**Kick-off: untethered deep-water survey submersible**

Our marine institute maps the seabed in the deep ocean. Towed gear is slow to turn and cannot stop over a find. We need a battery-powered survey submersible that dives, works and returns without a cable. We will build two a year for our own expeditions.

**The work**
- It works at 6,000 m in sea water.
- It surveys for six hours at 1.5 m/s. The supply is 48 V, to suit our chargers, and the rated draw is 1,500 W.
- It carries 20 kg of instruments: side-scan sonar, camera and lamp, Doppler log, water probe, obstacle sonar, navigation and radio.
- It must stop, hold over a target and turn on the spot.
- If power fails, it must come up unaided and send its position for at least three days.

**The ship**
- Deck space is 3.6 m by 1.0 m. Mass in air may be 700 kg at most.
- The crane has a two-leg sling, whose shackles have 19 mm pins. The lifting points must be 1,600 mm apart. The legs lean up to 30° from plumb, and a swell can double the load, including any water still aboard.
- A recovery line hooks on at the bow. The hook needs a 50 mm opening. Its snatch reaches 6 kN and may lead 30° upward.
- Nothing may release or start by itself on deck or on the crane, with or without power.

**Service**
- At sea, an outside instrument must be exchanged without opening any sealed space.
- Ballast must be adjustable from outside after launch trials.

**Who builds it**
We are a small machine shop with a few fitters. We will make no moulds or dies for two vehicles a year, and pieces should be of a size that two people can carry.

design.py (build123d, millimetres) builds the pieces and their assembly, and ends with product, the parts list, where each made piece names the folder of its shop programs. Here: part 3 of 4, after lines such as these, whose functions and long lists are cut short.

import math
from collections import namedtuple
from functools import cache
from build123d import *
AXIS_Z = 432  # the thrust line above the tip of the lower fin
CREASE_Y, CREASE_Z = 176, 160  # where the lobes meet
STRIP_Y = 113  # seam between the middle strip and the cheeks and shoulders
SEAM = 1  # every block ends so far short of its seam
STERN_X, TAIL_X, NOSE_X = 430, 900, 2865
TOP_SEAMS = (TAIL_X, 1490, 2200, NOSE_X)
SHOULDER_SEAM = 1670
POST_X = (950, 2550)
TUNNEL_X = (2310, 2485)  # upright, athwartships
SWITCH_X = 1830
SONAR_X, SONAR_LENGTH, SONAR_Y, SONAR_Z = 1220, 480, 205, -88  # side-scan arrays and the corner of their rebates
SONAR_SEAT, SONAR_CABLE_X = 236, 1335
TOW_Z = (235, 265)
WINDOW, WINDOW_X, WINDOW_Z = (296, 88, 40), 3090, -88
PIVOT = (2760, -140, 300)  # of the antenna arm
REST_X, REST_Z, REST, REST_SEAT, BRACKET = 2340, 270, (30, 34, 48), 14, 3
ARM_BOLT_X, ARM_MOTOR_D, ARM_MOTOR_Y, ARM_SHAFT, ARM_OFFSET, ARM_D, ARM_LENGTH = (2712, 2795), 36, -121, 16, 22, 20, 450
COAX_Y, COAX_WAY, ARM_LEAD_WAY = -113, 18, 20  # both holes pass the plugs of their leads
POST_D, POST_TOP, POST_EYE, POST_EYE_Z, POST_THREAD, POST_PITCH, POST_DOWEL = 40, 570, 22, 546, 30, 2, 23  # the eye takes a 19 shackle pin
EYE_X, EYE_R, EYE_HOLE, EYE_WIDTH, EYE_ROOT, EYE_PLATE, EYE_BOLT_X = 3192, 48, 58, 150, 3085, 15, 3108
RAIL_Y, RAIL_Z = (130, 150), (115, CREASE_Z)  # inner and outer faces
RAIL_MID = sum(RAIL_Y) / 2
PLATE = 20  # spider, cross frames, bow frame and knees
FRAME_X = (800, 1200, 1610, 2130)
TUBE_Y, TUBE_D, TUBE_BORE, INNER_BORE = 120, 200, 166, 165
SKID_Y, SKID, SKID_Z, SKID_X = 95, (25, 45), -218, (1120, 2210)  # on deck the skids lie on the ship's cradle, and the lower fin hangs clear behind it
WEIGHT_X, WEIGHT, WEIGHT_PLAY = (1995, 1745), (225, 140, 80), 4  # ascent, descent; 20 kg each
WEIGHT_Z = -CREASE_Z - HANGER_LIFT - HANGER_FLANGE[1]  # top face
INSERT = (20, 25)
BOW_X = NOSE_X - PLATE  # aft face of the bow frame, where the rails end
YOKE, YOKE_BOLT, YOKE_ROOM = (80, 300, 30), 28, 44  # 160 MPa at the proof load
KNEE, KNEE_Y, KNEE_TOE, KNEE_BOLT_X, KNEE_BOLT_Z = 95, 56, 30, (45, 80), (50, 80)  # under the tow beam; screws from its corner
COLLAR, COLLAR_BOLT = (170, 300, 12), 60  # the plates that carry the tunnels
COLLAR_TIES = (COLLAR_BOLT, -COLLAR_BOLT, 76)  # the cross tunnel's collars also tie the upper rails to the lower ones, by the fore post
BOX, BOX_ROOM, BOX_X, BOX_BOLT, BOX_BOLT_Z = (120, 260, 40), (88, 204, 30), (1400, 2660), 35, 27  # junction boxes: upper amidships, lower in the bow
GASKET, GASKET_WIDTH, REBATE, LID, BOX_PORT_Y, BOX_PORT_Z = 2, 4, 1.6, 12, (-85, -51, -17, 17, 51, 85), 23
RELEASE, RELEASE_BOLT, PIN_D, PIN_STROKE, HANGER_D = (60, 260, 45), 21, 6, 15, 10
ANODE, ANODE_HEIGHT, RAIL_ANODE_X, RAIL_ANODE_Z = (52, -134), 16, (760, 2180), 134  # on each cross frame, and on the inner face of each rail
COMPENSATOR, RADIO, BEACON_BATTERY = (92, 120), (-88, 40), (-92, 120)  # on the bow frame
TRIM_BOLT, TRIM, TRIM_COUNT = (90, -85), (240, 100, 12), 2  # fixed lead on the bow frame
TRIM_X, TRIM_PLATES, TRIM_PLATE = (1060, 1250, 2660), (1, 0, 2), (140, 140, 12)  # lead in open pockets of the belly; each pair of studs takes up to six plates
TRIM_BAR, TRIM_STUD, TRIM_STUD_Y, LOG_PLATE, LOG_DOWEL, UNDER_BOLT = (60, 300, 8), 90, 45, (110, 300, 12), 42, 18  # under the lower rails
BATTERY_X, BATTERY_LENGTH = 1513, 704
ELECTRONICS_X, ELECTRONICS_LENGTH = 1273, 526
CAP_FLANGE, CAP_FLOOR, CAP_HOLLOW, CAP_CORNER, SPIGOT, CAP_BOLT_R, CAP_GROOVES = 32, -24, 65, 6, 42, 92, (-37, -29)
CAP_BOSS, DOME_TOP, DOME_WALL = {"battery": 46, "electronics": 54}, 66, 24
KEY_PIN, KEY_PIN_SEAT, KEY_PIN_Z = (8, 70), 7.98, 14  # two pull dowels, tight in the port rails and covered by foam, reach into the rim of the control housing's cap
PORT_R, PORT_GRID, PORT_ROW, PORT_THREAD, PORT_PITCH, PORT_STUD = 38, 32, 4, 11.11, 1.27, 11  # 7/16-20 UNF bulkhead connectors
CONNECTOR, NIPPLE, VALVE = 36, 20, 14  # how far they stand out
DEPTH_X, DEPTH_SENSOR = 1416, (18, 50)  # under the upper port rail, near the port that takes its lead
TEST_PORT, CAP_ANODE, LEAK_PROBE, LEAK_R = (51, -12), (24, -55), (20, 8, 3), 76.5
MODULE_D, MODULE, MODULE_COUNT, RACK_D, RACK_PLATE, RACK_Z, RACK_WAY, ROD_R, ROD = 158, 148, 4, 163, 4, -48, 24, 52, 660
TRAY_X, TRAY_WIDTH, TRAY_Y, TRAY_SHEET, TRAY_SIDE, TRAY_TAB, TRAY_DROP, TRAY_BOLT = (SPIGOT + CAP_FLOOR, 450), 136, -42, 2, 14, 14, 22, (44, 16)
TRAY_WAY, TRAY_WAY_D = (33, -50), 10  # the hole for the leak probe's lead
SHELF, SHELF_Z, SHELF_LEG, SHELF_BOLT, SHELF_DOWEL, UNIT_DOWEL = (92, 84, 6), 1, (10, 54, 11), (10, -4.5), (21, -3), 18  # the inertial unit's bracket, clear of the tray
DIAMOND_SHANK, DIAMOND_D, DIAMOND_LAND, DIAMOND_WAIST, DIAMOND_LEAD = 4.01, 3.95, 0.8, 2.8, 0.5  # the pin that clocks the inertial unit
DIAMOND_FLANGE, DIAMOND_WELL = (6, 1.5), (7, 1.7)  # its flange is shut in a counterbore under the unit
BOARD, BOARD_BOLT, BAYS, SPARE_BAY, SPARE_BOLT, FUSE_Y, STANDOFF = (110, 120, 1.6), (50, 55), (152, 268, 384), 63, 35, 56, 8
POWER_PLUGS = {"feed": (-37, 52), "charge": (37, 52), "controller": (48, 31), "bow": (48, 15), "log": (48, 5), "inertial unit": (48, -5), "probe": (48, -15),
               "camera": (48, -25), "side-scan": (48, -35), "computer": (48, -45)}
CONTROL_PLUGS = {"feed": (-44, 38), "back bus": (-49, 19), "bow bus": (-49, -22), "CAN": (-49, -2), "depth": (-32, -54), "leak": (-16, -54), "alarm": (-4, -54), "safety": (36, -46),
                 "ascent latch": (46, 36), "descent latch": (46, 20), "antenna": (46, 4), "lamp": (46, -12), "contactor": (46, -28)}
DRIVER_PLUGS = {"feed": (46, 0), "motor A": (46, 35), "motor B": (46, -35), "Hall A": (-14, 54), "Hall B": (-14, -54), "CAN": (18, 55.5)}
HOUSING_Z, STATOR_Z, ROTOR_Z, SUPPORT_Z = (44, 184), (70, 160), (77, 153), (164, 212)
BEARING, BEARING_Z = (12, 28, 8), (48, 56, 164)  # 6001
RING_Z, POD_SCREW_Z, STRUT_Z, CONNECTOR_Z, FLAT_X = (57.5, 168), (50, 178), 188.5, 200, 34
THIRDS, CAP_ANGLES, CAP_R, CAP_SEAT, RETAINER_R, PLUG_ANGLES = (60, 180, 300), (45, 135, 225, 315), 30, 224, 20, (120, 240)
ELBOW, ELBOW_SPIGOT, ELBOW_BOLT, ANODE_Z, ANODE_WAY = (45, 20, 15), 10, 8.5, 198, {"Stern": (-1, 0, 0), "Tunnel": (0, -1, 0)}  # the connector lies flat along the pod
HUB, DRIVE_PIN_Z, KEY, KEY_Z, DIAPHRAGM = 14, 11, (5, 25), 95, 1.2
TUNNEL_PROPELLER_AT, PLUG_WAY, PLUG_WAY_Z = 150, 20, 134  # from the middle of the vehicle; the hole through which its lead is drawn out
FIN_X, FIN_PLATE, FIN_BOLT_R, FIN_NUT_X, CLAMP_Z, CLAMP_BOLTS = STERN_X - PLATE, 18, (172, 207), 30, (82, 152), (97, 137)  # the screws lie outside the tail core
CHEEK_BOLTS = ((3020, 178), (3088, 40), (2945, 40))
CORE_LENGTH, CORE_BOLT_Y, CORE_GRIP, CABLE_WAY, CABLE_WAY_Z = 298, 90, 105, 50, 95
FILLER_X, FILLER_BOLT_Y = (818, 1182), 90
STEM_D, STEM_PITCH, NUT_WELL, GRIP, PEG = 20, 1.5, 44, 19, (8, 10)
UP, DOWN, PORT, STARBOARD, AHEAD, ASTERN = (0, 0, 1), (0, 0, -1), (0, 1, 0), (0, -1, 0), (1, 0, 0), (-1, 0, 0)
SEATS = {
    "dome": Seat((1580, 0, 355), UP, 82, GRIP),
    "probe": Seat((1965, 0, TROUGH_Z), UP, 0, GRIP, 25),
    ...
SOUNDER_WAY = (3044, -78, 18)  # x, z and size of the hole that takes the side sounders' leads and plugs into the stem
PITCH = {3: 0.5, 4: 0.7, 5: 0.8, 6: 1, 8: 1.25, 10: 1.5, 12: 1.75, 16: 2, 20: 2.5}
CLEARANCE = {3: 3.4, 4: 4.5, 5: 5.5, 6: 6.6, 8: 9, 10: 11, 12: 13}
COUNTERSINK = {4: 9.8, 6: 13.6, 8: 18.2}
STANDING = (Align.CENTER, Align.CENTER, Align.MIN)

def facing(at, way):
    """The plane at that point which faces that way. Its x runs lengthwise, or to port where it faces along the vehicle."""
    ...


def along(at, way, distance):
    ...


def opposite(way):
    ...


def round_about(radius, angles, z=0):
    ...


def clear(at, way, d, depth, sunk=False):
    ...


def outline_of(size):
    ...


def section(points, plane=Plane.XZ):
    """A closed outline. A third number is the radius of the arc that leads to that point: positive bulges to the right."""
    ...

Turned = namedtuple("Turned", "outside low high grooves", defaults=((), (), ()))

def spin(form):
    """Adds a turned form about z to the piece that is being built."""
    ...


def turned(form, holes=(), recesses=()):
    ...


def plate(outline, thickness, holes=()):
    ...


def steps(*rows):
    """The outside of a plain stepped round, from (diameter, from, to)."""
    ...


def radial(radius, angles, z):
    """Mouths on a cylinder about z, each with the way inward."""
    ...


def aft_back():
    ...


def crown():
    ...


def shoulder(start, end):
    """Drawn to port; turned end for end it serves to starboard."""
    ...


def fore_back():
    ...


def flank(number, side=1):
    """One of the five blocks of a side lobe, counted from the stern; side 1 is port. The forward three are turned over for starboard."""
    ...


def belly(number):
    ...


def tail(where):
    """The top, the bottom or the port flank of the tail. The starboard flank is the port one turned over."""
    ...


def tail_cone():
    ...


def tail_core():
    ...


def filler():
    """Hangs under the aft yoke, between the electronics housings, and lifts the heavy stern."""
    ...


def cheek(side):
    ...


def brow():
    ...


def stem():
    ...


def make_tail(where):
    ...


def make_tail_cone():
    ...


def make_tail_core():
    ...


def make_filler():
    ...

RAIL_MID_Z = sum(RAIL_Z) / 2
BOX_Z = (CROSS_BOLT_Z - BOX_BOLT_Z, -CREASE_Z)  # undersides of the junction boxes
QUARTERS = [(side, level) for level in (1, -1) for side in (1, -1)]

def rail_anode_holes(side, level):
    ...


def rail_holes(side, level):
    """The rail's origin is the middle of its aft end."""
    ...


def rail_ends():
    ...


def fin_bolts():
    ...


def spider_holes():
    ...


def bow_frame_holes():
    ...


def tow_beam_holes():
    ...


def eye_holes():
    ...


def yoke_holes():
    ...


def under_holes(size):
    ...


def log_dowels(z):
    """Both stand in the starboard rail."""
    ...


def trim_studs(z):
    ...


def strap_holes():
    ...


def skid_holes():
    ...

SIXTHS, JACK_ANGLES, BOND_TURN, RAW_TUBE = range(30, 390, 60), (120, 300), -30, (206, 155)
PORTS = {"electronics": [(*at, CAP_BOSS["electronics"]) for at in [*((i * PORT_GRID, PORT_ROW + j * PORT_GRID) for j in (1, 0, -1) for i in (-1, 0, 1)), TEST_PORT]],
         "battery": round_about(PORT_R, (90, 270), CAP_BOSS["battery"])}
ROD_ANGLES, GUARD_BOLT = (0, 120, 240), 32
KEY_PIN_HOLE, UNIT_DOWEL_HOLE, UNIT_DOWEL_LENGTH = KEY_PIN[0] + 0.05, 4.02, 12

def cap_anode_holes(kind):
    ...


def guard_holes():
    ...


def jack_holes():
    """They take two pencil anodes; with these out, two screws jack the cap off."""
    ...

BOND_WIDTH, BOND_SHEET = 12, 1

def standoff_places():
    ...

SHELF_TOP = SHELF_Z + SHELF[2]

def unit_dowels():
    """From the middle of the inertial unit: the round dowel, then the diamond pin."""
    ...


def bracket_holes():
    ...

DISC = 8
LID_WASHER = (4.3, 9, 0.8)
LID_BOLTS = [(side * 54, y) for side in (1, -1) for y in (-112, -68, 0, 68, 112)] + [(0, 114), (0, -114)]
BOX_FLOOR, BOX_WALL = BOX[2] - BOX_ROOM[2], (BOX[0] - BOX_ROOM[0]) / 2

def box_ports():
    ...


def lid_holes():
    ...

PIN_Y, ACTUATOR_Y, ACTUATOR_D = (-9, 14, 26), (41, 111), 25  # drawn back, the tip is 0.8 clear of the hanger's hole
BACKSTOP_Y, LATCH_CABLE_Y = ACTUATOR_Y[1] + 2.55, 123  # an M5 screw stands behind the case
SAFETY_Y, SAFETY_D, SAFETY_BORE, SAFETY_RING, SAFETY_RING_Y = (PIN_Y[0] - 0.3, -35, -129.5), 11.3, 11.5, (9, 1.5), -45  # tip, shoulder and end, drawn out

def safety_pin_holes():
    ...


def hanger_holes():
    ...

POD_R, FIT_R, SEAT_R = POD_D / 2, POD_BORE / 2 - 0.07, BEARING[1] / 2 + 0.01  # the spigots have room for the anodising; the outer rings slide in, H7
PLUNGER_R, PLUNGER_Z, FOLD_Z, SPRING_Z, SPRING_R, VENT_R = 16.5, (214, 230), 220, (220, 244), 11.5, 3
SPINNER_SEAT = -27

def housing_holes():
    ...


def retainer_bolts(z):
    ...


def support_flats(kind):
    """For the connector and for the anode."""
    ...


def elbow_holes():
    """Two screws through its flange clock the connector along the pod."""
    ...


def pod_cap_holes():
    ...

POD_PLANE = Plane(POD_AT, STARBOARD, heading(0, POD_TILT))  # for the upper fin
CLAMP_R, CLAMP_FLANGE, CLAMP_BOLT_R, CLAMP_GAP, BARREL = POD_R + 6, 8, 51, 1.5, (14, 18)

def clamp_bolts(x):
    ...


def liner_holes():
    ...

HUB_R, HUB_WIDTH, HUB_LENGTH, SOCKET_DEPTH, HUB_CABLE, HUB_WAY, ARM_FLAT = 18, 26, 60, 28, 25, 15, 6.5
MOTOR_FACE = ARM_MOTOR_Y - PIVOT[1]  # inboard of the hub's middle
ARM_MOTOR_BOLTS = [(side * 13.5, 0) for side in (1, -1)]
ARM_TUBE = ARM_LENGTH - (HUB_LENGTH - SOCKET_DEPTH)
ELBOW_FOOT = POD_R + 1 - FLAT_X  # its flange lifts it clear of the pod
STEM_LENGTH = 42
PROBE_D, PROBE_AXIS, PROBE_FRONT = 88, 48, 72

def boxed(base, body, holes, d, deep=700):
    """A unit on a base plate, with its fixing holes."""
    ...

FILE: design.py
def make_diamond_pin():
    """Its head bears only on two lands, which face along y; along x it leaves the hole free."""
    seat, r = UNIT_DOWEL_LENGTH / 2 - DIAMOND_WELL[1], DIAMOND_D / 2
    flank = [(DIAMOND_LAND / 2, -r), (DIAMOND_WAIST / 2, 0), (DIAMOND_LAND / 2, r)]
    with BuildPart() as pin:
        spin(Turned([(r, seat), (r, UNIT_DOWEL_LENGTH - DIAMOND_LEAD), (r - DIAMOND_LEAD, UNIT_DOWEL_LENGTH)]))
        extrude(section(flank + [(-x, -y) for x, y in flank], Plane.XY), UNIT_DOWEL_LENGTH, dir=UP, mode=Mode.INTERSECT)
        spin(Turned([(DIAMOND_SHANK / 2 - DIAMOND_LEAD, 0), *steps((DIAMOND_SHANK, DIAMOND_LEAD, seat), (DIAMOND_FLANGE[0], seat, seat + DIAMOND_FLANGE[1]))]))
    return pin.part


def make_tray_fitting(height):
    return boxed((40, 16, 10), (22, 12, height), [(0, 0)], 4, 8)


def make_terminal_strip():
    return boxed((24, 192, 3), (24, 168, 22), [(0, 90), (0, -90)], 3.2)


def make_depth_sensor():
    d, length = DEPTH_SENSOR
    return turned(Turned([*steps((8, -16, 0), (d, 0, length - 4)), (d / 2 - 2, length)]))


def make_compensator():
    return turned(Turned([*steps((8, -16, 0)), (34, 0), (34, 96), (8, 112, 30), (8, 120)]))


RADIO_LENGTH, RADIO_SOCKET, BEACON_LENGTH = 120, 25, 95


def radio_sockets(z):
    return round_about(18, range(45, 360, 90), z) + [(0, 0, z)]


def make_radio():
    """Three coaxial sockets for the aerials, one for its supply and data and one for the beacon's battery, each with its plug."""
    with BuildPart() as radio:
        spin(Turned([*steps((8, -16, 0)), (34, 0), (34, RADIO_LENGTH - 3), (31, RADIO_LENGTH)]))
        with Locations(*radio_sockets(RADIO_LENGTH)):
            Cylinder(7, RADIO_SOCKET, align=STANDING)
    return radio.part


def make_beacon_battery():
    return turned(Turned([*steps((8, -16, 0), (60, 0, BEACON_LENGTH - 3)), (27, BEACON_LENGTH), *steps((14, BEACON_LENGTH, BEACON_LENGTH + RADIO_SOCKET))]))


def make_leak_probe():
    return plate(outline_of((*LEAK_PROBE[:2], 2)), LEAK_PROBE[2])


def make_trim_plate():
    return plate(outline_of((*TRIM_PLATE[:2], 10)), TRIM_PLATE[2], [clear(at, UP, 8, TRIM_PLATE[2]) for at in trim_studs(0)])


def make_trim_weight():
    return boxed(TRIM, (10, 10, TRIM[2]), [(side * TRIM_BOLT[0], 0) for side in (1, -1)], CLEARANCE[8])


def make_anode():
    return turned(Turned([(25, 0), (22, ANODE_HEIGHT)], steps((CLEARANCE[6], 0, ANODE_HEIGHT))))

# ======================================================================= putting it together
# Each function below stands its pieces at their places and returns the steps of the order in which they get there.

PLACES, JOINS, BODIES, GROUPS = {}, [], {"frame": []}, []
THRUSTERS = ("upper", "starboard", "lower", "port", "upright", "cross")
WEIGHTS = ("ascent", "descent")
WORLD = Pos(0, 0, AXIS_Z) * Rot(0, 0, -90)


def world(at, where=WORLD):
    return [round(v, 3) for v in (where * Pos(at)).position]


def place(at, z=UP, x=None):
    return WORLD * (Plane(at, x, z) if x else facing(at, z)).location


def across(x):
    return place((x, 0, 0), AHEAD, PORT)


def lifted(z):
    return Pos(0, 0, z)


def turn_of(where, way):
    return [round(v, 6) + 0 for v in (where * Pos(way)).position - where.position]


def latest(name):
    return f"{name}-{len(PLACES[name])}"


def put(name, places, way=UP, travel=60, body=None, join=None):
    """Brings copies of a piece from that way, in their own coordinates. join: the piece that they are joined to, and how."""
    batches = {}
    for where in places if isinstance(places, list) else [places]:
        PLACES.setdefault(name, []).append(where)
        batches.setdefault(way and tuple(turn_of(where, way)), []).append(latest(name))
        if body:
            BODIES.setdefault(body, []).append(latest(name))
        if join:
            JOINS.append([latest(name), latest(join[0]), join[1]])
    return [{"put": names} | ({"from": list(way), "travel": travel} if way else {}) for way, names in batches.items()]


def together(*steps):
    return [steps[0][0] | {"put": [name for step in steps for name in step[0]["put"]]}]


def group(name, steps, where, way, travel):
    """Builds the steps aside and brings them in as one, from that way in those coordinates."""
    GROUPS.append(name)
    name = f"{name} {GROUPS.count(name)}"
    return [{"group": name, "steps": steps}, {"put": ["@" + name], "from": turn_of(where, way), "travel": travel}]


def mouths(where, holes, above=0):
    """Places for the screws that go into these holes of a piece, their heads so far above the mouths."""
    head = {CLEARANCE[d]: 2.24 * d for d in COUNTERSINK}
    return [where * facing(along(h.at, h.along, (h.sink - head[h.d]) / 2 if h.sink else -above), opposite(h.along)).location for h in holes]


def among(holes, d, sunk=None):
    """The clearance holes for that size of screw."""
    return [h for h in holes if h.d == CLEARANCE[d] and sunk in (None, bool(h.sink))]


def bolt_length(bolt):
    return math.ceil((bolt.grip + 11) / 10) * 10


def bolted(block, where, bolts=None):
    steps = []
    for length in sorted({bolt_length(b) for b in bolts or block.bolts}):
        heads = [where * facing(along(b.head, ASTERN, block.x), b.way).location for b in bolts or block.bolts if bolt_length(b) == length]
        steps += put(f"Foam bolt {length}", heads, UP, length + 10)
    return steps


def seated(name, seat, above=0):
    at, way, _, grip, _ = SEATS[seat]
    return put(name, place(along(at, way, above), way)) + put("Stem nut", place(along(at, way, -grip), opposite(way)), UP, 260)


def sounder(seat):
    where = place(*SEATS[seat][:2])
    return put("Sounder rim", where) + put("Sounder", where * lifted(4), join=("Sounder rim", "glue"))


def elbow(motor):
    """The connector's place on its pod: it points forward at the stern, and toward the propeller in a tunnel."""
    return Plane((FLAT_X, 0, CONNECTOR_Z), UP if motor == "Stern" else DOWN, AHEAD).location


def thruster(name, at, propeller, motor):
    rotor = name + " rotor"

    def bearing(z, way, travel):
        return together(put("Bearing inner ring", at * lifted(z), way, travel, rotor, ("Motor shaft", "press")), put("Bearing outer ring", at * lifted(z), way, travel))

    steps = put("Motor shaft", at, None, body=rotor) + put("Bearing retainer", at * lifted(64), DOWN, 90)
    steps += bearing(BEARING_Z[1], DOWN, 80) + bearing(BEARING_Z[0], DOWN, 70) + put("Shaft clip", at * lifted(46.85), ASTERN, 25, rotor)
    steps += group("cone", put("Output cone", at, None) + put("Pod O-ring", at * lifted(RING_Z[0] + 1.35), UP, 12), at, DOWN, 90)
    steps += put("Retainer screw", [at * Pos(p) for p in retainer_bolts(66)], UP, 12)
    steps += put("Rotor key", at, AHEAD, 12, rotor, ("Motor shaft", "press")) + put(motor + " rotor", at, UP, 110, rotor, ("Motor shaft", "glue")) + bearing(BEARING_Z[2], UP, 20)
    steps += group("stator", put("Motor housing", at, None) + put(motor + " stator", at, UP, 120, join=("Motor housing", "glue")), at, UP, 140)
    support = put({"Stern": "Motor support", "Tunnel": "Tunnel support"}[motor], at, None) + put("Wave spring", at * lifted(BEARING_Z[2] + BEARING[2]), DOWN, 15)
    steps += group("support", support + put("Pod O-ring", at * lifted(RING_Z[1] + 1.35), DOWN, 12), at, UP, 30)
    steps += put("Housing screw", mouths(at, housing_holes()), UP, 15) + put("Shaft seal", at * lifted(16), DOWN, 45, join=("Output cone", "press"))
    steps += put("Thruster connector", at * elbow(motor), UP, 20)  # it is wired while the chamber is still open
    steps += put("Connector screw", mouths(at, elbow_holes(), ELBOW_FOOT), UP, 30)
    steps += put("Diaphragm", at, UP, 20) + put("Plunger", at, UP, 20) + put("Oil spring", at * lifted(SPRING_Z[0]), UP, 50) + put("Pod cap", at, UP, 50)
    steps += put("Pod cap screw", mouths(at, pod_cap_holes()), UP, 45) + put("Button anode", at * facing(*support_flats(motor)[1][:2]).location, UP, 15)
    steps += put("Oil plug", [at * facing(p, opposite(way)).location for p, way in radial(POD_R - 0.5, PLUG_ANGLES, CONNECTOR_Z)], UP, 15)
    steps += put("Drive pin", at * facing((-13, 0, DRIVE_PIN_Z), AHEAD).location, UP, 30, rotor, ("Motor shaft", "press"))
    return steps + put(propeller, at, DOWN, 40, rotor) + put("Spinner", at, DOWN, 20, rotor) + put("Spinner screw", at * facing((0, 0, SPINNER_SEAT), DOWN).location, UP, 45, rotor)


def quarter(k):
    """The vehicle's coordinates, rolled to the upper, starboard, lower or port fin."""
    return place((0, 0, 0)) * Rot(90 * k, 0, 0)


PODS = [quarter(k) * POD_PLANE.location for k in range(4)] + [place((TUNNEL_X[0], 0, -TUNNEL_PROPELLER_AT), UP, ASTERN), place((TUNNEL_X[1], TUNNEL_PROPELLER_AT, 0), STARBOARD, ASTERN)]


def fin(k):
    root, pod = quarter(k) * Pos(FIN_X, 0, 0), PODS[k]
    steps = put("Fin", root, None) + put("Barrel nut", [root * facing((-FIN_NUT_X, y, r), (0, y, 0)).location for y, r in fin_bolts()], UP, 25)
    steps += group("thruster", thruster(THRUSTERS[k], pod, ("Right-hand propeller", "Left-hand propeller")[k % 2], "Stern"), pod, AHEAD, 130)
    steps += put("Pod clamp", pod, AHEAD, 40)
    steps += put("Clamp screw", [pod * facing(p, AHEAD).location for p in clamp_bolts(FIN_PLATE / 2 + CLAMP_GAP + CLAMP_FLANGE)], UP, 35)
    steps += put("Clamp nut", [pod * facing(p, ASTERN).location for p in clamp_bolts(-FIN_PLATE / 2)], UP, 15)
    screws = [clear((0, y, r), ASTERN, 8, PLATE, True) for y, r in fin_bolts()]
    return group("fin", steps, root, UP, 250) + put("Fin screw", mouths(root * Pos(PLATE, 0, 0), screws), UP, 65)


def tunnel(k, liner):
    pod = PODS[k]
    inside = thruster(THRUSTERS[k], pod, "Tunnel propeller", "Tunnel")
    steps = put(liner, pod, DOWN, 640, join=("Tunnel collar", "glue")) + group("thruster", inside + put("Strut ring", pod, UP, 110), pod, DOWN, 400)
    return steps + put("Strut screw", mouths(pod, among(liner_holes(), 5)), UP, 40)


def anodes(places):
    """Each is bonded to its piece by its screw, which stands in a bare thread."""
    return put("Anode", places, UP, 30) + put("Anode screw", [p * lifted(ANODE_HEIGHT) for p in places], UP, 35)


def frame():
    rails = {q: place((STERN_X, q[0] * RAIL_MID, q[1] * RAIL_MID_Z)) for q in QUARTERS}
    names = {(side, level): f"{'Upper' if level > 0 else 'Lower'} {'port' if side > 0 else 'starboard'} rail" for side, level in QUARTERS}
    screws = lambda q, d, keep=lambda h: True: mouths(rails[q], filter(keep, among(rail_holes(*q), d, True)))
    frames = [across(x - PLATE / 2) for x in FRAME_X]
    box_screws = lambda q: screws(q, 6, lambda h: h.along[1] and h.at[0] + STERN_X - TUNNEL_X[1] not in COLLAR_TIES)
    rail = lambda q: put(names[q], rails[q], None) + anodes(mouths(rails[q], rail_anode_holes(*q)))
    steps = rail((-1, -1)) + put("Cross frame", frames, AHEAD, 60) + group("rail", rail((-1, 1)), WORLD, STARBOARD, 60)
    steps += put("Rail screw", screws((-1, -1), 8) + screws((-1, 1), 8), UP, 40)
    # Boxes and releases go on the starboard rails, and the port rails are then laid against them and the cross frames.
    for k in (0, 1):
        steps += group("junction box", junction_box(k), WORLD, PORT, 80)
    for name, x in zip(WEIGHTS, WEIGHT_X):
        steps += group("release", release(name, place((x, 0, -RAIL_MID_Z))), WORLD, PORT, 80)
    steps += put("Box screw", box_screws((-1, -1)) + box_screws((-1, 1)), UP, 35)
    for q in ((1, -1), (1, 1)):
        steps += group("rail", rail(q), WORLD, PORT, 60) + put("Rail screw", screws(q, 8), UP, 40) + put("Box screw", box_screws(q), UP, 35)
    steps += put("Grommet", [f * Pos(0, z, 0) for f, x in zip(frames, FRAME_X) for z in (-CABLE_WAY_Z, CABLE_WAY_Z)[:1 + (x > BOX_X[0])]], UP, 30)
    steps += anodes([f * facing((*ANODE, 0), DOWN).location for f in frames])
    steps += put("Depth sensor", place((DEPTH_X, RAIL_MID, RAIL_Z[0]), DOWN), UP, 25)
    for name, where, holes, way in (("Stern spider", across(FIN_X), spider_holes(), DOWN), ("Bow frame", across(BOW_X), bow_frame_holes(), UP)):
        steps += put(name, where, way) + put("Rail screw", mouths(where, holes[:len(rail_ends())]), UP, 40)
    beam, eye = place((NOSE_X, 0, TOW_Z[0])), place((EYE_X, 0, TOW_Z[1] - EYE_PLATE))
    knees = put("Tow knee", [place((NOSE_X, side * KNEE_Y + PLATE / 2, TOW_Z[0]), STARBOARD) for side in (1, -1)], STARBOARD, 40)
    steps += group("tow beam", put("Tow beam", beam, None) + knees + put("Knee screw", mouths(beam, among(tow_beam_holes(), 8)), UP, 55), beam, AHEAD, 60)
    steps += put("Tow beam screw", mouths(across(BOW_X), [h for h in among(bow_frame_holes(), 8) if h.along == UP]), UP, 45)
    steps += put("Tow eye", eye) + put("Tow eye screw", mouths(eye, eye_holes()), UP, 35)
    aft_of_bow = lambda y, z, x: place((BOW_X - x, y, z), ASTERN)
    for k in range(TRIM_COUNT):
        steps += put("Trim weight", aft_of_bow(0, TRIM_BOLT[1], k * TRIM[2]), UP, 20)
    steps += put("Trim screw", [aft_of_bow(side * TRIM_BOLT[0], TRIM_BOLT[1], TRIM_COUNT * TRIM[2]) for side in (1, -1)], UP, 50) + put("Compensator", aft_of_bow(*COMPENSATOR, 0), UP, 25)
    steps += put("Radio unit", aft_of_bow(*RADIO, 0), UP, 25) + put("Beacon battery", aft_of_bow(*BEACON_BATTERY, 0), UP, 25)
    steps += put("Tunnel collar", place((TUNNEL_X[0], 0, RAIL_Z[0] - COLLAR[2])), PORT, 320)
    steps += put("Collar screw", [s for q in QUARTERS for s in screws(q, 6, lambda h: h.along == DOWN)], UP, 60) + tunnel(4, "Upright liner")
    steps += put("Tunnel collar", [place((TUNNEL_X[1], y, 0), PORT) for y in (RAIL_Y[0] - COLLAR[2], -RAIL_Y[0])], STARBOARD, 320)
    steps += put("Cross screw", [s for q in QUARTERS for s in screws(q, 6, lambda h: h.at[0] + STERN_X - TUNNEL_X[1] in COLLAR_TIES)], UP, 35) + tunnel(5, "Cross liner")
    JOINS.append(["Cross liner-1", "Tunnel collar-2", "glue"])
    log = under(SEATS["log"].at[0])
    steps += put("Log dowel", [log * Pos(at) for at in log_dowels(-10)], UP, 15, join=(names[-1, -1], "press"))
    steps += group("log", put("Log plate", log, None) + seated("Doppler log", "log"), log, UP, 80) + put("Plate screw", mouths(log, under_holes(LOG_PLATE)), UP, 30)
    for at in map(under, TRIM_X):
        steps += put("Trim bar", at) + put("Plate screw", mouths(at, under_holes(TRIM_BAR)), UP, 30) + put("Trim stud", [at * Pos(p) for p in trim_studs(TRIM_STUD)], UP, 15)
    for x in POST_X:
        yoke = place((x, 0, CREASE_Z))
        post = put("Yoke", yoke, None) + put("Post dowel", yoke * Pos(POST_DOWEL, 0, YOKE[2] - 8), UP, 12, join=("Yoke", "press"))
        post += put("Lifting post", yoke * lifted(YOKE[2]), UP, 75) + put("Post nut", place((x, 0, CREASE_Z), DOWN), UP, 45)
        post += foam("Filler", filler(), DOWN) if x < FILLER_X[1] else []
        steps += group("post", post, yoke, UP, 200) + put("Yoke screw", mouths(yoke, among(yoke_holes(), 10)), UP, 60)
    return steps


def under(x):
    return place((x, 0, -CREASE_Z), DOWN)


def trim(at, count):
    tops = [TRIM_BAR[2] + k * TRIM_PLATE[2] for k in range(count + 1)]
    return [step for z in tops[:-1] for step in put("Trim plate", at * lifted(z), UP, TRIM_STUD)] + put("Trim nut", [at * Pos(p) for p in trim_studs(tops[-1])], UP, TRIM_STUD)


# What stands in the ports of the upper and the lower box, by end and number; all others take a bulkhead connector.
BOX_FITTINGS = ({(-1, 0): "Hose nipple", (1, 2): "Fill valve", (1, 3): "Bleed plug"}, {(-1, 0): "Hose nipple", (1, 5): "Hose nipple"})


def junction_box(box):
    at = place((BOX_X[box], 0, BOX_Z[box]))
    steps = put("Junction box", at, None) + put("Terminal strip", at * lifted(BOX_FLOOR)) + put("Strip screw", [at * Pos(0, y, BOX_FLOOR + 3) for y in (90, -90)], UP, 40)
    for name in ("Bulkhead connector", *dict.fromkeys(BOX_FITTINGS[box].values())):
        steps += put(name, mouths(at, [hole for key, hole in box_ports().items() if BOX_FITTINGS[box].get(key, "Bulkhead connector") == name]), UP, 15)
    steps += put("Box gasket", at * lifted(BOX[2] - REBATE)) + put("Box lid", at * lifted(BOX[2]))
    seats = [at * Pos(*p, BOX[2] + LID) for p in LID_BOLTS]
    steps += put("Lid washer", seats, UP, 10) + put("Lid screw", [p * lifted(LID_WASHER[2]) for p in seats], UP, 30)
    return steps + put("Bleed plug", mouths(at * lifted(BOX[2]), lid_holes()[:1]), UP, 15)


def release(name, at):
    axis, latch, safety = at * facing((0, 0, 0), PORT).location, name + " latch", name + " safety pin"
    pin = together(put("Latch actuator", axis, None), put("Actuator rod", axis, None, body=latch)) + put("Latch pin", axis, DOWN, 15, latch)
    steps = put("Release body", at, None) + group("latch", pin, at, PORT, 150) + put("Actuator screw", at * Pos(0, BACKSTOP_Y, RELEASE[2] / 2), UP, 20)
    pin = put("Safety pin", axis, None, body=safety) + put("Safety ring", axis * lifted(SAFETY_RING_Y), UP, 15, safety)
    return steps + group("safety pin", pin, at, STARBOARD, 130) + put("Safety handle", mouths(axis, safety_pin_holes()), UP, 35, safety)


def weight(name, x):
    body, top = name + " weight", place((x, 0, WEIGHT_Z))
    steps = put("Drop weight", top * lifted(-WEIGHT[2]), None, body=body) + put("Hanger", top, UP, 25, body) + put("Hanger screw", mouths(top, among(hanger_holes(), 6)), UP, 45, body)
    steps = group("weight", steps, top, DOWN, 140)
    steps[-1]["aside"] = {copy: turn_of(WORLD, (0, PIN_STROKE, 0)) for copy in BODIES[name + " latch"]}
    return steps


def cap(name, at):
    return put(name, at, None) + [step for z in CAP_GROOVES for step in put("Cap O-ring", at * lifted(z + 2.4), DOWN, 25)]


def port_cap(name, at, kind):
    """The leak probe lies at the lowest point of the housing."""
    steps = cap(name, at) + put("Relief valve", at * Pos(PORTS[kind][-1]), UP, 20) + put("Button anode", mouths(at, cap_anode_holes(kind)), UP, 15)
    return steps + put("Leak probe", at * facing((0, -LEAK_R, -SPIGOT), DOWN).location, UP, 10, join=(name, "glue"))


def shut(at):
    """The screws of a cap; two of them stand on the straps that lead to its anodes."""
    bonded = [angle + BOND_TURN for angle in JACK_ANGLES]
    heads = [at * Rot(0, 0, angle) * Pos(CAP_BOLT_R, 0, CAP_FLANGE + BOND_SHEET * (angle in bonded)) for angle in SIXTHS]
    steps = put("Bond strap", [at * Rot(0, 0, angle) * lifted(CAP_FLANGE) for angle in JACK_ANGLES], UP, 40) + put("Cap screw", heads, UP, 50)
    return steps + put("Pencil anode", mouths(at, jack_holes(), BOND_SHEET), UP, 20)


def housing(tube, at, length, contents, side, saddles):
    far = at * facing((0, 0, -length), DOWN).location
    steps = put(tube, at, None) + group("cap", cap("Dome cap", far), far, UP, SPIGOT + 10) + shut(far)
    for x, way in zip(saddles, (ASTERN, AHEAD)):
        steps += put("Saddle pad", place((x, side * TUBE_Y, 0), way), UP, 220, join=(tube, "glue"))
    steps += group("contents", contents, at, UP, length) + shut(at)
    return group("housing", steps, WORLD, (0, side, 0), 200)


def battery_place(side):
    return place((BATTERY_X, side * TUBE_Y, 0), ASTERN, STARBOARD)


def electronics_place(side):
    return place((ELECTRONICS_X, side * TUBE_Y, 0), AHEAD, PORT)


def battery(side):
    at, pitch = battery_place(side), MODULE + RACK_PLATE
    nuts = lambda z, way: put("Rod nut", [at * facing(p, way).location for p in round_about(ROD_R, ROD_ANGLES, z)], (0, 0, -way[2]), ROD)
    first = at * lifted(RACK_Z - RACK_PLATE)
    steps = port_cap("Battery cap", at, "battery") + put("Bulkhead connector", at * Pos(PORTS["battery"][0]), UP, 20)
    steps += put("Battery guard", at * facing((0, 0, CAP_FLOOR), DOWN).location, UP, 40) + put("Guard screw", mouths(at, guard_holes(), 3), UP, 40)
    steps += put("Tie rod", [at * Pos(p) for p in round_about(ROD_R, ROD_ANGLES, CAP_FLOOR + 12)], DOWN, 20) + nuts(RACK_Z, UP)
    steps += put("Rack plate", first, DOWN, ROD)
    for k in range(1, MODULE_COUNT + 1):
        steps += put("Battery module", first * lifted(RACK_PLATE - k * pitch), DOWN, ROD) + put("Rack plate", first * lifted(-k * pitch), DOWN, ROD)
    steps += put("Rod nut", [at * facing(p, DOWN).location for p in round_about(ROD_R, ROD_ANGLES, RACK_Z - RACK_PLATE - MODULE_COUNT * pitch)], UP, 20)
    return housing("Battery tube", at, BATTERY_LENGTH, steps, side, FRAME_X[2:])


def tray_place(side):
    return electronics_place(side) * Plane((0, TRAY_Y, CAP_FLOOR), DOWN, PORT).location


def inertial_unit(tray):
    """The unit goes on its bracket over a dowel and a diamond pin, whose lands stand square to the line between the two. The bracket goes on the cap over two dowels."""
    half, screws = UNIT_DOWEL_LENGTH / 2, among(bracket_holes(), 4)
    steps = put("Unit dowel", [tray * facing((-half, side * SHELF_DOWEL[0], SHELF_DOWEL[1]), AHEAD).location for side in (1, -1)], UP, 10, join=("Electronics cap", "press"))
    unit = put("Unit bracket", tray, None)
    for name, (x, y) in zip(("Unit dowel", "Diamond pin"), unit_dowels()):
        unit += put(name, tray * Plane((SPARE_BAY + x, y, SHELF_TOP - half), (x, y, 0), UP).location, UP, 10, join=("Unit bracket", "press"))
    unit += put("Inertial unit", tray * Pos(SPARE_BAY, 0, SHELF_TOP), UP, 20) + put("Shelf screw", mouths(tray, among(screws, 4, True)), UP, 15)
    return steps + group("unit", unit, tray, AHEAD, 40) + put("Bracket screw", mouths(tray, among(screws, 4, False)), UP, 25)


def electronics(side, boards):
    """The control housing lies to port, the drive housing to starboard."""
    at, tray, deck = electronics_place(side), tray_place(side), STANDOFF - TRAY_SHEET
    tabs = lambda x, way: [tray * facing((x, y, -TRAY_BOLT[1]), way).location for y in (TRAY_BOLT[0], -TRAY_BOLT[0])]
    ports = [at * Pos(p) for p in PORTS["electronics"][:-1]]
    steps = port_cap("Electronics cap", at, "electronics") + put("Bulkhead connector", ports, UP, 20)
    steps += inertial_unit(tray) if side > 0 else []
    shelf = put("Tray", tray, None) + put("Standoff", [tray * Pos(*p, -TRAY_SHEET) for p in standoff_places()], DOWN, 12, join=("Tray", "press"))
    shelf += put("Tray grommet", tray * Pos(*TRAY_WAY, -TRAY_SHEET), UP, 10)
    steps += group("tray", shelf, at, DOWN, 100) + put("Tray screw", tabs(TRAY_X[0] + TRAY_SHEET, AHEAD), UP, 15)
    steps += put("Tray disc", at * lifted(CAP_FLOOR - TRAY_X[1] - DISC), DOWN, 20) + put("Tray screw", tabs(TRAY_X[1] - TRAY_SHEET, ASTERN), UP, 15)
    if side < 0:
        steps += [step for name, y in (("Contactor", 0), ("Fuse holder", FUSE_Y), ("Alarm terminal", -FUSE_Y)) for step in put(name, tray * Pos(SPARE_BAY, y, 0), UP, 100)]
        steps += put("Unit screw", [tray * facing((SPARE_BAY, y, -TRAY_SHEET), DOWN).location for y in (SPARE_BOLT, -SPARE_BOLT, FUSE_Y, -FUSE_Y)], UP, 12)
    for name, x in zip(boards, BAYS):
        steps += put(name, tray * Pos(x, 0, deck), UP, 100)
    steps += put("Board screw", [tray * Pos(*p, deck + BOARD[2]) for p in standoff_places()], UP, 30)
    return housing("Electronics tube", at, ELECTRONICS_LENGTH, steps, side, FRAME_X[:2])


def straps():
    """The two key pins go in while the straps are still slack."""
    places = [place((x, side * TUBE_Y, 0), AHEAD, (0, side, 0)) for side in (1, -1) for x in FRAME_X]
    steps = put("Strap", places, AHEAD, 100)
    for level, rail in ((1, "Upper port rail"), (-1, "Lower port rail")):
        steps += put("Key pin", place((ELECTRONICS_X + KEY_PIN_Z, RAIL_MID, level * (CREASE_Z - KEY_PIN[1])), (0, 0, level)), UP, KEY_PIN[1] + 5, join=(rail, "press"))
    return steps + put("Strap screw", [head for p in places for head in mouths(p, strap_holes())], UP, 45)


ARM = place(PIVOT, STARBOARD, AHEAD)


def antenna_arm():
    motor, block = ARM * lifted(-MOTOR_FACE), fore_back()
    drive = together(put("Arm actuator", motor, None), put("Arm actuator shaft", motor, None, body="antenna arm")) + put("Arm bracket", ARM)
    steps = group("arm drive", drive + put("Actuator face screw", [motor * Pos(*p, BRACKET) for p in ARM_MOTOR_BOLTS], UP, 12), ARM, UP, 170)
    steps += put("Arm rest", place((REST_X, PIVOT[1], REST_Z))) + bolted(block, place((block.x, 0, 0)))
    up_the_arm = lambda height: place(along(along(PIVOT, AHEAD, ARM_OFFSET), UP, height))
    arm = put("Arm hub", ARM, None, body="antenna arm") + put("Arm tube", up_the_arm(ARM_LENGTH - ARM_TUBE), UP, 40, "antenna arm", ("Arm hub", "glue"))
    steps += group("arm", arm + put("Aerial", up_the_arm(ARM_LENGTH), UP, 40, "antenna arm", ("Arm tube", "glue")), ARM, UP, 50)
    return steps + put("Hub screw", ARM * facing((-ARM_FLAT - 10, 0, 0), ASTERN).location, UP, 18, "antenna arm")


def foam(name, block, way, fittings=None, turn=Location(), x=None, bolts=True):
    """Lays a block on the frame from that way, with what is fitted to it beforehand, and bolts it down."""
    where = place((block.x if x is None else x, 0, 0)) * turn
    steps = group("block", put(name, where, None) + fittings(), where, way, 450) if fittings else put(name, where, way, 450)
    return steps + (bolted(block, where) if bolts else [])


def bedded(name, seat):
    steps = sounder(seat)
    JOINS.append([latest("Sounder rim"), latest(name), "glue"])
    return steps


def hull():
    over, about, steps = Rot(180, 0, 0), Rot(0, 0, 180), []
    for side, name in ((1, "Port"), (-1, "Starboard")):
        out, turn = (0, side, 0), Location() if side > 0 else over
        steps += foam("Tail flank", tail("flank"), PORT, turn=turn) + foam(name + " aft flank", flank(1, side), out, bolts=False)
        steps += foam(name + " sonar flank", flank(2, side), out, bolts=False) + put(name + " side-scan array", place((SONAR_X, 0, 0)), out, 100)
        steps += [step for n in (1, 2) for step in bolted(flank(n, side), place((flank(n, side).x, 0, 0)))]
        steps += foam("Switch flank", flank(3), PORT, lambda: seated(*(("Safety plug", "plug") if side > 0 else ("Main switch", "switch"))), turn)
        steps += foam("Middle flank", flank(4), PORT, turn=turn) + foam("Fore flank", flank(5), PORT, turn=turn)
    probe = lambda: seated("Water probe", "probe") + put("Probe cell", place(along(along(SEATS["probe"].at, UP, PROBE_AXIS), AHEAD, PROBE_FRONT), AHEAD), None)
    steps += foam("Crown", crown(), UP, lambda: seated("Acoustic dome", "dome") + with_cell(probe()))
    steps += foam("Tail top", tail("top"), UP) + foam("Aft back", aft_back(), UP)  # it covers the upper box, once the last leads are plugged in there
    for name, start, end in (("Short shoulder", TOP_SEAMS[1], SHOULDER_SEAM), ("Long shoulder", SHOULDER_SEAM, TOP_SEAMS[2])):
        steps += foam(name, shoulder(start, end), UP) + foam(name, shoulder(start, end), UP, turn=about, x=end - SEAM)
    mast = lambda: put("Mast foot", place(SEATS["mast"].at)) + seated("Radio mast", "mast", 10)
    steps += foam("Fore back", fore_back(), UP, lambda: seated("Satellite aerial", "puck") + mast(), bolts=False) + antenna_arm()
    inserts = lambda: put("Cheek insert", [place((x, side * (STRIP_Y + SEAM - INSERT[1]), z), (0, side, 0)) for side in (1, -1) for x, z in CHEEK_BOLTS], UP, 30, join=("Stem", "glue"))
    steps += foam("Stem", stem(), AHEAD, lambda: inserts() + seated("Obstacle sonar", "sonar") + bedded("Stem", "bow sounder"))
    steps += foam("Brow", brow(), UP, lambda: seated("Charging socket", "socket") + put("Socket cap", place(SEATS["socket"].at), UP, 15) + seated("Strobe", "strobe"))
    for side, name in ((1, "Port"), (-1, "Starboard")):
        steps += foam(name + " cheek", cheek(side), (0, side, 0), lambda: bedded(name + " cheek", name.lower() + " sounder"))
    steps += put("Sonar window", place((WINDOW_X, 0, WINDOW_Z)), AHEAD, 120, join=("Stem", "glue")) + foam("Tail bottom", tail("bottom"), DOWN)
    steps += foam("Aft belly", belly(1), DOWN, lambda: seated("Camera", "camera")) + foam("Middle belly", belly(2), DOWN)
    steps += foam("Fore belly", belly(3), DOWN, lambda: seated("Lamp", "lamp"))  # it covers the lower box likewise
    skids = [place((SKID_X[0], side * SKID_Y, SKID_Z - SKID[1] / 2)) for side in (1, -1)]
    return steps + put("Skid", skids, DOWN) + put("Skid screw", [s for skid in skids for s in mouths(skid, among(skid_holes(), 8))], UP, 135)


def with_cell(steps):
    """The probe and its cell come as one."""
    return together(steps[:1], steps[2:]) + steps[1:2]


def vehicle():
    steps = frame() + foam("Tail cone", tail_cone(), ASTERN) + foam("Tail core", tail_core(), UP) + battery(1) + battery(-1)
    steps += electronics(1, ("Power board", "Controller board", "Computer")) + electronics(-1, ["Driver board"] * 3) + straps()
    steps += [step for k in range(4) for step in fin(k)]  # a fin is changed with only the tail block ahead of it off
    steps += hull() + [step for x, count in zip(TRIM_X, TRIM_PLATES) for step in trim(under(x), count)]
    return steps + [step for name, x in zip(WEIGHTS, WEIGHT_X) for step in weight(name, x)]


# ======================================================================= cables

def cable(d, *corners, finish="black rubber", where=WORLD):
    """Straight runs between the corners, which are rounded."""
    points, through = [Vector(c) for c in corners], []
    for a, b in zip(points, points[1:]):
        way, ends = (b - a).normalized(), (a is not points[0], b is not points[-1])
        ease = min(3.5 * d, (b - a).length / max(sum(ends), 1) - 0.5)
        through += [["frame", world(p, where), turn_of(where, way)] for p in (a + way * ease * ends[0], b - way * ease * ends[1])]
    return {"d": d, "finish": finish, "through": through}


def port_of(side, k):
    y, z, boss = PORTS["electronics"][k]
    return (ELECTRONICS_X + boss + CONNECTOR, side * TUBE_Y + y, z)


def box_port(box, end, k, out):
    """On the axis of a box's port, so far outside the wall."""
    return (BOX_X[box] + end * (BOX[0] / 2 + out), BOX_PORT_Y[k], BOX_Z[box] + BOX_PORT_Z)


def stem_end(name):
    return along(SEATS[name].at, SEATS[name].way, -STEM_LENGTH)


def at_x(x, point):
    return (x, *point[1:])

def cables():
    low, high, out = -CABLE_WAY_Z, CABLE_WAY_Z, []
    into = lambda end, x: [at_x(x, end), end]
    into_port = lambda side, k, x: into(port_of(side, k), x)
    into_box = lambda box, end, k, x: into(box_port(box, end, k, CONNECTOR), x)
    into_nipple = lambda box, end, k, x: into(box_port(box, end, k, NIPPLE), x)
    over_lower_box = lambda k: [(2620, BOX_PORT_Y[k], low), (2542, BOX_PORT_Y[k], low), *into_box(1, -1, k, 2542)]

    def into_radio(k, x):
        y, z, length = radio_sockets(RADIO_LENGTH + RADIO_SOCKET)[k]
        return into((BOW_X - length, RADIO[0] + y, RADIO[1] - z), x)

    def from_pod(where, motor):
        """Out of the thruster's plug, to its first corner."""
        return [tuple((WORLD.inverse() * where * elbow(motor) * Pos(x, 0, ELBOW_FOOT + ELBOW[2] / 2)).position) for x in (ELBOW[0], ELBOW[0] + 24)]

    for k, number in enumerate((8, 7, 6, 3)):
        rolled = lambda *p: tuple((Rot(90 * k, 0, 0) * Pos(p)).position)
        (_, y, z), x = rolled(0, -9, 9), 1390 + 11 * k
        out.append(cable(7, *from_pod(PODS[k], "Stern"), rolled(378, -32, 205), rolled(378, -32, 20), (440, y, z), (742 + z / 2, y, z),
                         (772 + z / 2, y, low + z), (x, y, low + z), *into_port(-1, number, x)))
    pack = lambda side: (BATTERY_X - CAP_BOSS["battery"] - CONNECTOR, side * TUBE_Y, PORT_R)
    out += [cable(8, pack(-1), at_x(1410, pack(-1)), *into_port(-1, 1, 1385)), cable(8, pack(1), at_x(1402, pack(1)), *into_port(-1, 2, 1402))]
    out += [cable(7, *into_port(side, 0, 1388)[::-1], (1388, side * 17, 82), (1270, side * 17, 82), *into_box(0, -1, k, 1270)) for side, k in ((-1, 2), (1, 3))]
    out += [cable(7, *into_port(1, 1, 1400)[::-1], (1400, 55, 92), (1262, 55, 92), *into_box(0, -1, 5, 1262)),
            cable(7, *from_pod(PODS[4], "Tunnel"), (2215, 0, -19), (2215, 8, high), (1570, 8, high), (1490, 8, 22), *into_port(-1, 5, 1416)),
            cable(7, *from_pod(PODS[5], "Tunnel"), (2396, 19, 0), (2396, -45, 55), (2360, -80, 70), (2275, -78, 88), (2185, -8, high), (1570, -8, high), (1490, -8, 10), (1460, -8, 8), *into_port(-1, 4, 1440)),
            cable(5, stem_end("dome"), (1580, 0, 133), *into_box(0, 1, 4, 1530)),
            cable(5, stem_end("probe"), (1965, 0, 140), (2080, 0, 140), (2080, 0, high + 14), (1575, 0, high + 14), *into_box(0, 1, 1, 1525))]  # with a loop to spare
    for side, name, k in ((1, "plug", 5), (-1, "switch", 0)):
        round_the_tube = [(SWITCH_X - 40 - a / 2, side * (TUBE_Y + 107 * math.cos(math.radians(a))), 107 * math.sin(math.radians(a))) for a in range(0, 110, 22)]
        out.append(cable(3, stem_end(name), (SWITCH_X, side * (TUBE_Y + 107), 0), *round_the_tube, (1730, side * 70, 106), (1660, side * 16, high + 8), (1575, side * 16, high + 8),
                         *into_box(0, 1, k, 1515)))
        run = [(1440, 122, -95), *into_port(1, 5, 1440)] if side > 0 else [(1426, -110, -118), (1426, 95, -118), *into_port(1, 8, 1426)]
        out.append(cable(5, (SONAR_CABLE_X, side * SONAR_Y, -103), (SONAR_CABLE_X, side * 150, -103), *run))
    for x, y, z, k in zip(WEIGHT_X, (15, -15), (-103, -107), (4, 1)):
        out.append(cable(3, (x, ACTUATOR_Y[1], -RAIL_MID_Z), (x, LATCH_CABLE_Y, -RAIL_MID_Z), (x, LATCH_CABLE_Y, -107), (x, 60, -107), (x, y, z), (1448, y, z), (1448, y, 98), (1290, 3 * y, 102),
                         *into_box(0, -1, k, 1290)))
    out.append(cable(3, (DEPTH_X, RAIL_MID, RAIL_Z[0] - DEPTH_SENSOR[1]), (DEPTH_X, RAIL_MID, 40), *into_port(1, 2, 1390)))
    log = SEATS["log"].at[0]
    out += [cable(5, stem_end("log"), (log, 0, -110), (2400, -80, -110), (2270, -80, -110), (2190, 0, -110), (1480, 0, -110), (1411, 70, -75), *into_port(1, 6, 1384)),
            cable(5, stem_end("camera"), (1400, 0, -119), (1230, 25, -125), (1230, 70, -125), (1396, 110, -125), *into_port(1, 7, 1396)),  # with a loop to spare
            cable(7, *into_port(1, 3, 1400)[::-1], (1416, 40, -40), (1490, -5, low), (2190, -5, low), (2275, 80, low - 4), (2400, 80, low - 4), *into_box(1, -1, 3, 2525)),
            cable(7, *into_port(1, 4, 1414)[::-1], (1431, 60, -40), (1500, 10, low + 5), (2190, 10, low + 5), (2275, 86, low + 8), (2400, 86, low + 8), *into_box(1, -1, 5, 2500)),
            cable(6, *into_nipple(0, -1, 0, 1280)[::-1], (1280, -50, 90), (1462, 0, 90), (1462, 0, low + 14), (2190, 0, low + 14), (2275, -80, low), (2400, -80, low),
                  *into_nipple(1, -1, 0, 2500), finish="clear"),
            cable(6, (BOW_X - 120, *COMPENSATOR), (2695, *COMPENSATOR), (2695, 85, 20), (2770, 85, 20), *into_nipple(1, 1, 5, 2770), finish="clear"),
            cable(6, stem_end("socket"), (2915, 0, 148), (2700, 30, 84), *over_lower_box(4)),
            cable(4, (PIVOT[0], ARM_MOTOR_Y + 100, PIVOT[2]), (PIVOT[0], -5, PIVOT[2]), (PIVOT[0], -5, 60), *over_lower_box(2)),
            cable(5, *into_radio(1, 2675)[::-1], *over_lower_box(1)),
            cable(4, (BOW_X - BEACON_LENGTH - RADIO_SOCKET, *BEACON_BATTERY), (2684, *BEACON_BATTERY), *into_radio(4, 2684)),
            cable(4, stem_end("puck"), (2440, 0, 100), (2660, -75, 100), *into_radio(3, 2660)),
            cable(4, stem_end("mast"), (2715, 0, 120), (2675, -35, 27), *into_radio(0, 2675)),
            cable(5, stem_end("sonar"), (2895, 0, -78), (2895, -10, 60), (2775, -17, 60), *into_box(1, 1, 2, 2775)),
            cable(5, (3142, 0, 35), (2900, 0, 35), (2775, 17, 35), *into_box(1, 1, 3, 2775)),
            cable(5, stem_end("lamp"), (2790, 0, low), (2650, 0, low), (2650, -85, low), (2775, -85, low), *into_box(1, 1, 0, 2775))]  # with a loop to spare
    for side, name, k in ((1, "port sounder", 4), (-1, "starboard sounder", 1)):
        at, way = SEATS[name][:2]
        x, z, _ = SOUNDER_WAY
        out.append(cable(4, along(at, way, -20), along(at, way, -62), (x, side * 9, z), (2905, side * 9, z), (2905, side * 25, 25), (2775, side * 32, 25), *into_box(1, 1, k, 2775)))
    x, y, z = along(PIVOT, AHEAD, ARM_OFFSET)  # the aerial's lead is longest with the arm up, and slackens as it folds
    coax = cable(3, (x, y, z + ARM_LENGTH - 30), (x, y, z + HUB_CABLE), (x, COAX_Y, z + HUB_CABLE), (ARM_BOLT_X[0], COAX_Y, z + HUB_CABLE), (ARM_BOLT_X[0], COAX_Y, 100),
                 (2675, -101, 100), *into_radio(2, 2675))
    for point in coax["through"][:4]:
        point[0] = "antenna arm"
    return out + [coax] + wires()


PLUG_HEIGHT, MOTOR_PLUG_HEIGHT, ALARM_TERMINAL = 7, 15.5, 16


def wires():
    """Inside the thrusters, the boxes and the housings."""
    out = [cable(3, (FLAT_X - PORT_STUD, 0, CONNECTOR_Z), (10, 0, CONNECTOR_Z), (0, 13, 194), (-14, 0, 191), (0, -13, 191), (18, 0, 193), (19, 0, 167), (23, 0, STATOR_Z[1]), where=pod)
           for pod in PODS]  # the spare length lies under the plunger's stroke
    out += [cable(4, box_port(box, *key, -PORT_STUD), box_port(box, *key, 12 - BOX[0] / 2), finish="grey plastic") for box in (0, 1) for key in box_ports() if key not in BOX_FITTINGS[box]]
    for side in (1, -1):
        at = battery_place(side)
        out.append(cable(7, (0, PORT_R, CAP_BOSS["battery"] - PORT_STUD), (0, PORT_R, CAP_FLOOR - 11), (0, 25, CAP_FLOOR - 19), finish="red plastic", where=at))
        out.append(cable(2, (0, LEAK_PROBE[1] / 2 - LEAK_R, -SPIGOT - 2), (0, -58, -SPIGOT - 2), (12, -42, -38), (12, -25, -38), finish="white plastic", where=at))
        for k, (x, y, _) in enumerate(round_about(6, range(0, 360, 90))):
            z = RACK_Z - (k + 0.5) * (MODULE + RACK_PLATE)
            out.append(cable(4, (x, y, CAP_FLOOR - 22), (x, y, z + 20), (2 * x, 2 * y, z), finish="red plastic", where=at))

    board = STANDOFF - TRAY_SHEET + BOARD[2]
    plug = lambda bay, at, height=PLUG_HEIGHT: (BAYS[bay] + at[0], at[1], board + height)
    power, control = lambda name: plug(0, POWER_PLUGS[name]), lambda name: plug(1, CONTROL_PLUGS[name])
    driver = lambda bay, name: plug(bay, DRIVER_PLUGS[name], MOTOR_PLUG_HEIGHT if "motor" in name else PLUG_HEIGHT)
    on_unit = lambda x, y, height: (SPARE_BAY + x, y, height)
    on_computer = lambda x, y: (BAYS[2] + x, y, STANDOFF - TRAY_SHEET + 26)

    def jumper(side, d, start, end, height, finish="black plastic"):
        out.append(cable(d, start, (*start[:2], height), (*end[:2], height), end, finish=finish, where=tray_place(side)))

    def lead(side, d, number, end, lane=None, aside=0, above=0, finish="black plastic"):
        """From a connector's stud, along a lane at (y, z), down to its plug."""
        x, y, boss = PORTS["electronics"][number]
        y, z = aside - x, above + y - TRAY_Y
        turn = [(12, y, z), (38, *lane)] if lane else []
        out.append(cable(d, (CAP_FLOOR - boss + PORT_STUD, y, z), *turn, (end[0], *(lane or (y, z))), end, finish=finish, where=tray_place(side)))

    def leak(side, end):
        x, z = CAP_FLOOR + SPIGOT + LEAK_PROBE[2], -LEAK_R - TRAY_Y
        out.append(cable(2, (x, 0, z), (TRAY_WAY[0], 0, z), (*TRAY_WAY, -14), (*TRAY_WAY, 28), (50, -64, 28), (end[0], -64, 28), end, finish="white plastic", where=tray_place(side)))

    # The drive housing
    alarm = lambda x: on_unit(x, -FUSE_Y, ALARM_TERMINAL)
    for number, y, x, lane in ((1, 0, -2, (-26, 64)), (2, -22, -7, (-46, 66))):
        lead(-1, 7, number, on_unit(-17, y, 46), above=-1, finish="red plastic")
        lead(-1, 1.5, number, alarm(x), lane, above=3.8, finish="white plastic")  # the guard's alarm
    leak(-1, alarm(8))
    lead(-1, 1.5, 0, alarm(3), (-20, 94), above=-3, finish="white plastic")  # all three alarms, on their way to the controller
    lead(-1, 3, 0, on_unit(-6, FUSE_Y, 24), (50, 86), 3, finish="red plastic")  # the control housing's feed, which also charges the packs
    jumper(-1, 3, on_unit(6, FUSE_Y, 24), on_unit(6, 20, 46), 70, "red plastic")
    lead(-1, 2, 0, on_unit(-8, 22, 46), (24, 86), -3)  # coil, and the guards' wake line
    lead(-1, 2, 0, driver(0, "CAN"), (40, 90), above=3, finish="blue plastic")
    for bay, bridge, number, lane in ((0, "A", 6, (36, 42)), (0, "B", 8, (-36, 42)), (1, "A", 3, (44, 52)), (1, "B", 7, (-50, 38)), (2, "A", 4, (11, 56)), (2, "B", 5, (-35, 58))):
        x, y, z = driver(bay, "motor " + bridge)
        lead(-1, 4, number, (x, y, z), lane)
        jumper(-1, 2, (x, y, z), driver(bay, "Hall " + bridge), 32, "grey plastic")  # the lead's Hall cores
    for bay in range(3):
        jumper(-1, 5, on_unit(20 - 8 * bay, 0, 46), driver(bay, "feed"), 68 + 8 * bay, "red plastic")
    for bay in range(2):
        jumper(-1, 2, driver(bay, "CAN"), driver(bay + 1, "CAN"), 44, "blue plastic")

    # The control housing: ports 0 and 1 lead to the upper box, 2 leads to the depth sensor, 3 and 4 lead to the lower box, 5 and 8 to the arrays, 6 to the log, 7 to the camera
    red, grey, blue = ({"finish": colour + " plastic"} for colour in ("red", "grey", "blue"))
    lead(1, 3, 0, power("feed"), (44, 86), 3, **red)
    lead(1, 2, 0, control("contactor"), (26, 96), -3)
    lead(1, 2, 0, control("safety"), (33, 98), above=3)
    lead(1, 2, 0, control("CAN"), (32, 80), above=-3, **blue)
    lead(1, 1.5, 0, control("alarm"), (20, 88), finish="white plastic")
    lead(1, 2, 1, control("ascent latch"), (14, 100), 3)
    lead(1, 2, 1, control("descent latch"), (6, 104), above=3)
    lead(1, 2, 1, control("back bus"), (-2, 92), -3, **grey)
    lead(1, 2, 1, power("probe"), (-15, 86), above=-3, **red)  # it also keeps the dome's battery full
    lead(1, 3, 2, control("depth"), (-44, 86), **grey)
    lead(1, 3, 3, power("charge"), (54, 64), 3, **red)
    lead(1, 2, 3, power("bow"), (35, 56), -3, **red)
    lead(1, 2, 3, control("antenna"), (38, 70), above=3)
    lead(1, 2, 3, control("lamp"), (42, 48), above=-3)
    lead(1, 2, 4, control("bow bus"), (-24, 80), -3, **grey)
    lead(1, 2, 6, power("log"), (38, 36), -3, **red)
    lead(1, 2, 7, power("camera"), (-36, 36), -3, **red)
    for number, lane, end in ((4, (-10, 80), (-10, -14)), (5, (-38, 58), (-10, -36)), (6, (60, 50), (-30, 45)), (7, (44, 40), (-38, 46)), (8, (-52, 50), (-30, -45))):
        lead(1, 4, number, on_computer(*end), lane, 1.5, **grey)
    leak(1, control("leak"))
    jumper(1, 3, power("controller"), control("feed"), 30, "red plastic")  # with the core that senses the packs' voltage
    jumper(1, 3, power("computer"), on_computer(-36, -40), 44, "red plastic")
    jumper(1, 3, power("side-scan"), on_computer(-36, -24), 50, "red plastic")
    jumper(1, 3, power("inertial unit"), on_unit(15, -4, SHELF_TOP + 60), 82, "red plastic")
    jumper(1, 2, control("CAN"), on_computer(-36, -2), 42, "blue plastic")
    jumper(1, 3, on_unit(15, 8, SHELF_TOP + 60), on_computer(-36, 8), 88, "grey plastic")
    return out


def copies(name, piece):
    return [where * piece for where in PLACES[name]]


SCREWS = {
    "Rail screw": "ISO10642 M8x35", "Tow beam screw": "ISO10642 M8x40", "Knee screw": "ISO10642 M8x50", "Tow eye screw": "ISO10642 M8x30", "Fin screw": "ISO10642 M8x60",
    "Skid screw": "ISO10642 M8x120", "Cross screw": "ISO10642 M6x30", "Box screw": "ISO10642 M6x35", "Collar screw": "ISO10642 M6x55",
    "Housing screw": "ISO10642 M4x10", "Yoke screw": "ISO4762 M10x55", "Strap screw": "ISO4762 M8x40", "Trim screw": "ISO4762 M8x40",
    "Anode screw": "ISO4762 M6x30", "Cap screw": "ISO4762 M6x45", "Clamp screw": "ISO4762 M5x35", "Spinner screw": "ISO4762 M5x25",
    "Pod cap screw": "ISO4762 M3x20", "Strut screw": "ISO7380 M5x35", "Lid screw": "ISO7380 M4x25", "Tray screw": "ISO7380 M4x10",
    "Unit screw": "ISO7380 M4x8", "Retainer screw": "ISO7380 M3x8", "Actuator face screw": "ISO7380 M3x8", "Guard screw": "ISO7380 M3x8",
    "Board screw": "ISO7380 M3x6", "Actuator screw": "ISO7380 M5x16", "Hub screw": "ISO4026 M6x10", "Strip screw": "TAPPING 2.9x9.5",
    "Plate screw": "ISO10642 M6x25", "Tie rod": f"ROD M6x{ROD}", "Trim stud": f"ROD M8x{TRIM_STUD}", "Hanger screw": "ISO10642 M6x20",
    "Connector screw": "ISO4762 M3x8", "Bracket screw": "ISO4762 M4x20", "Shelf screw": "ISO10642 M4x12",
}
ALUMINIUM, SHEET, STAINLESS, ACETAL, NYLON = "aluminium 6061-T6", "aluminium 5052-H32", "stainless steel 316", "acetal (POM)", "PA12"
TITANIUM, HOUSING_ALLOY = "titanium grade 2", "aluminium 7075-T6"
FOAM_STOCK = "epoxy syntactic foam, 0.55 g/cm3, for 610 bar"
FOAM = "foam"
YELLOW, ORANGE, POD_GREY, ANODISED, HARD_ANODISED = "#f2b705 paint", "#e8531c paint", "#d5d6d2 paint", "aluminium", "#55564f aluminium"


def thread(d, start, end, male=True, pitch=None):
    return {"male": male, "d": d, "pitch": pitch or PITCH[d], "from": list(start), "to": list(end)}


def made(name, material, finish, **more):
    return {name: {"folder": name.lower().replace(" ", "_").replace("-", "_"), "material": material, "finish": finish, **more}}


def bought(name, sold_as, grams, finish, material, threads=None):
    return {name: {"bought": sold_as, "grams": grams, "finish": finish, "material": material} | ({"threads": threads} if threads else {})}


A4 = {"material": STAINLESS, "finish": "stainless steel"}
UNF_STUD = [thread(PORT_THREAD, (0, 0, 0), (0, 0, -PORT_STUD), pitch=PORT_PITCH)]
STEM_THREAD = [thread(STEM_D, (0, 0, 0), (0, 0, -STEM_LENGTH), pitch=STEM_PITCH)]
FITTING_THREAD = [thread(4, (0, 0, 0), (0, 0, 8), False)]
BAY_THREADS = [thread(4, (0, y, 0), (0, y, 8), False) for y in (SPARE_BOLT, -SPARE_BOLT)]

if __name__ == "__main__":
    order = vehicle()
    assembly = Compound(children=[
        *copies("Tail cone", make_tail_cone()),  # Tail cone
        *copies("Tail core", make_tail_core()),  # Tail core
        *copies("Filler", make_filler()),  # Filler
        *copies("Tail top", make_tail("top")),  # Tail top
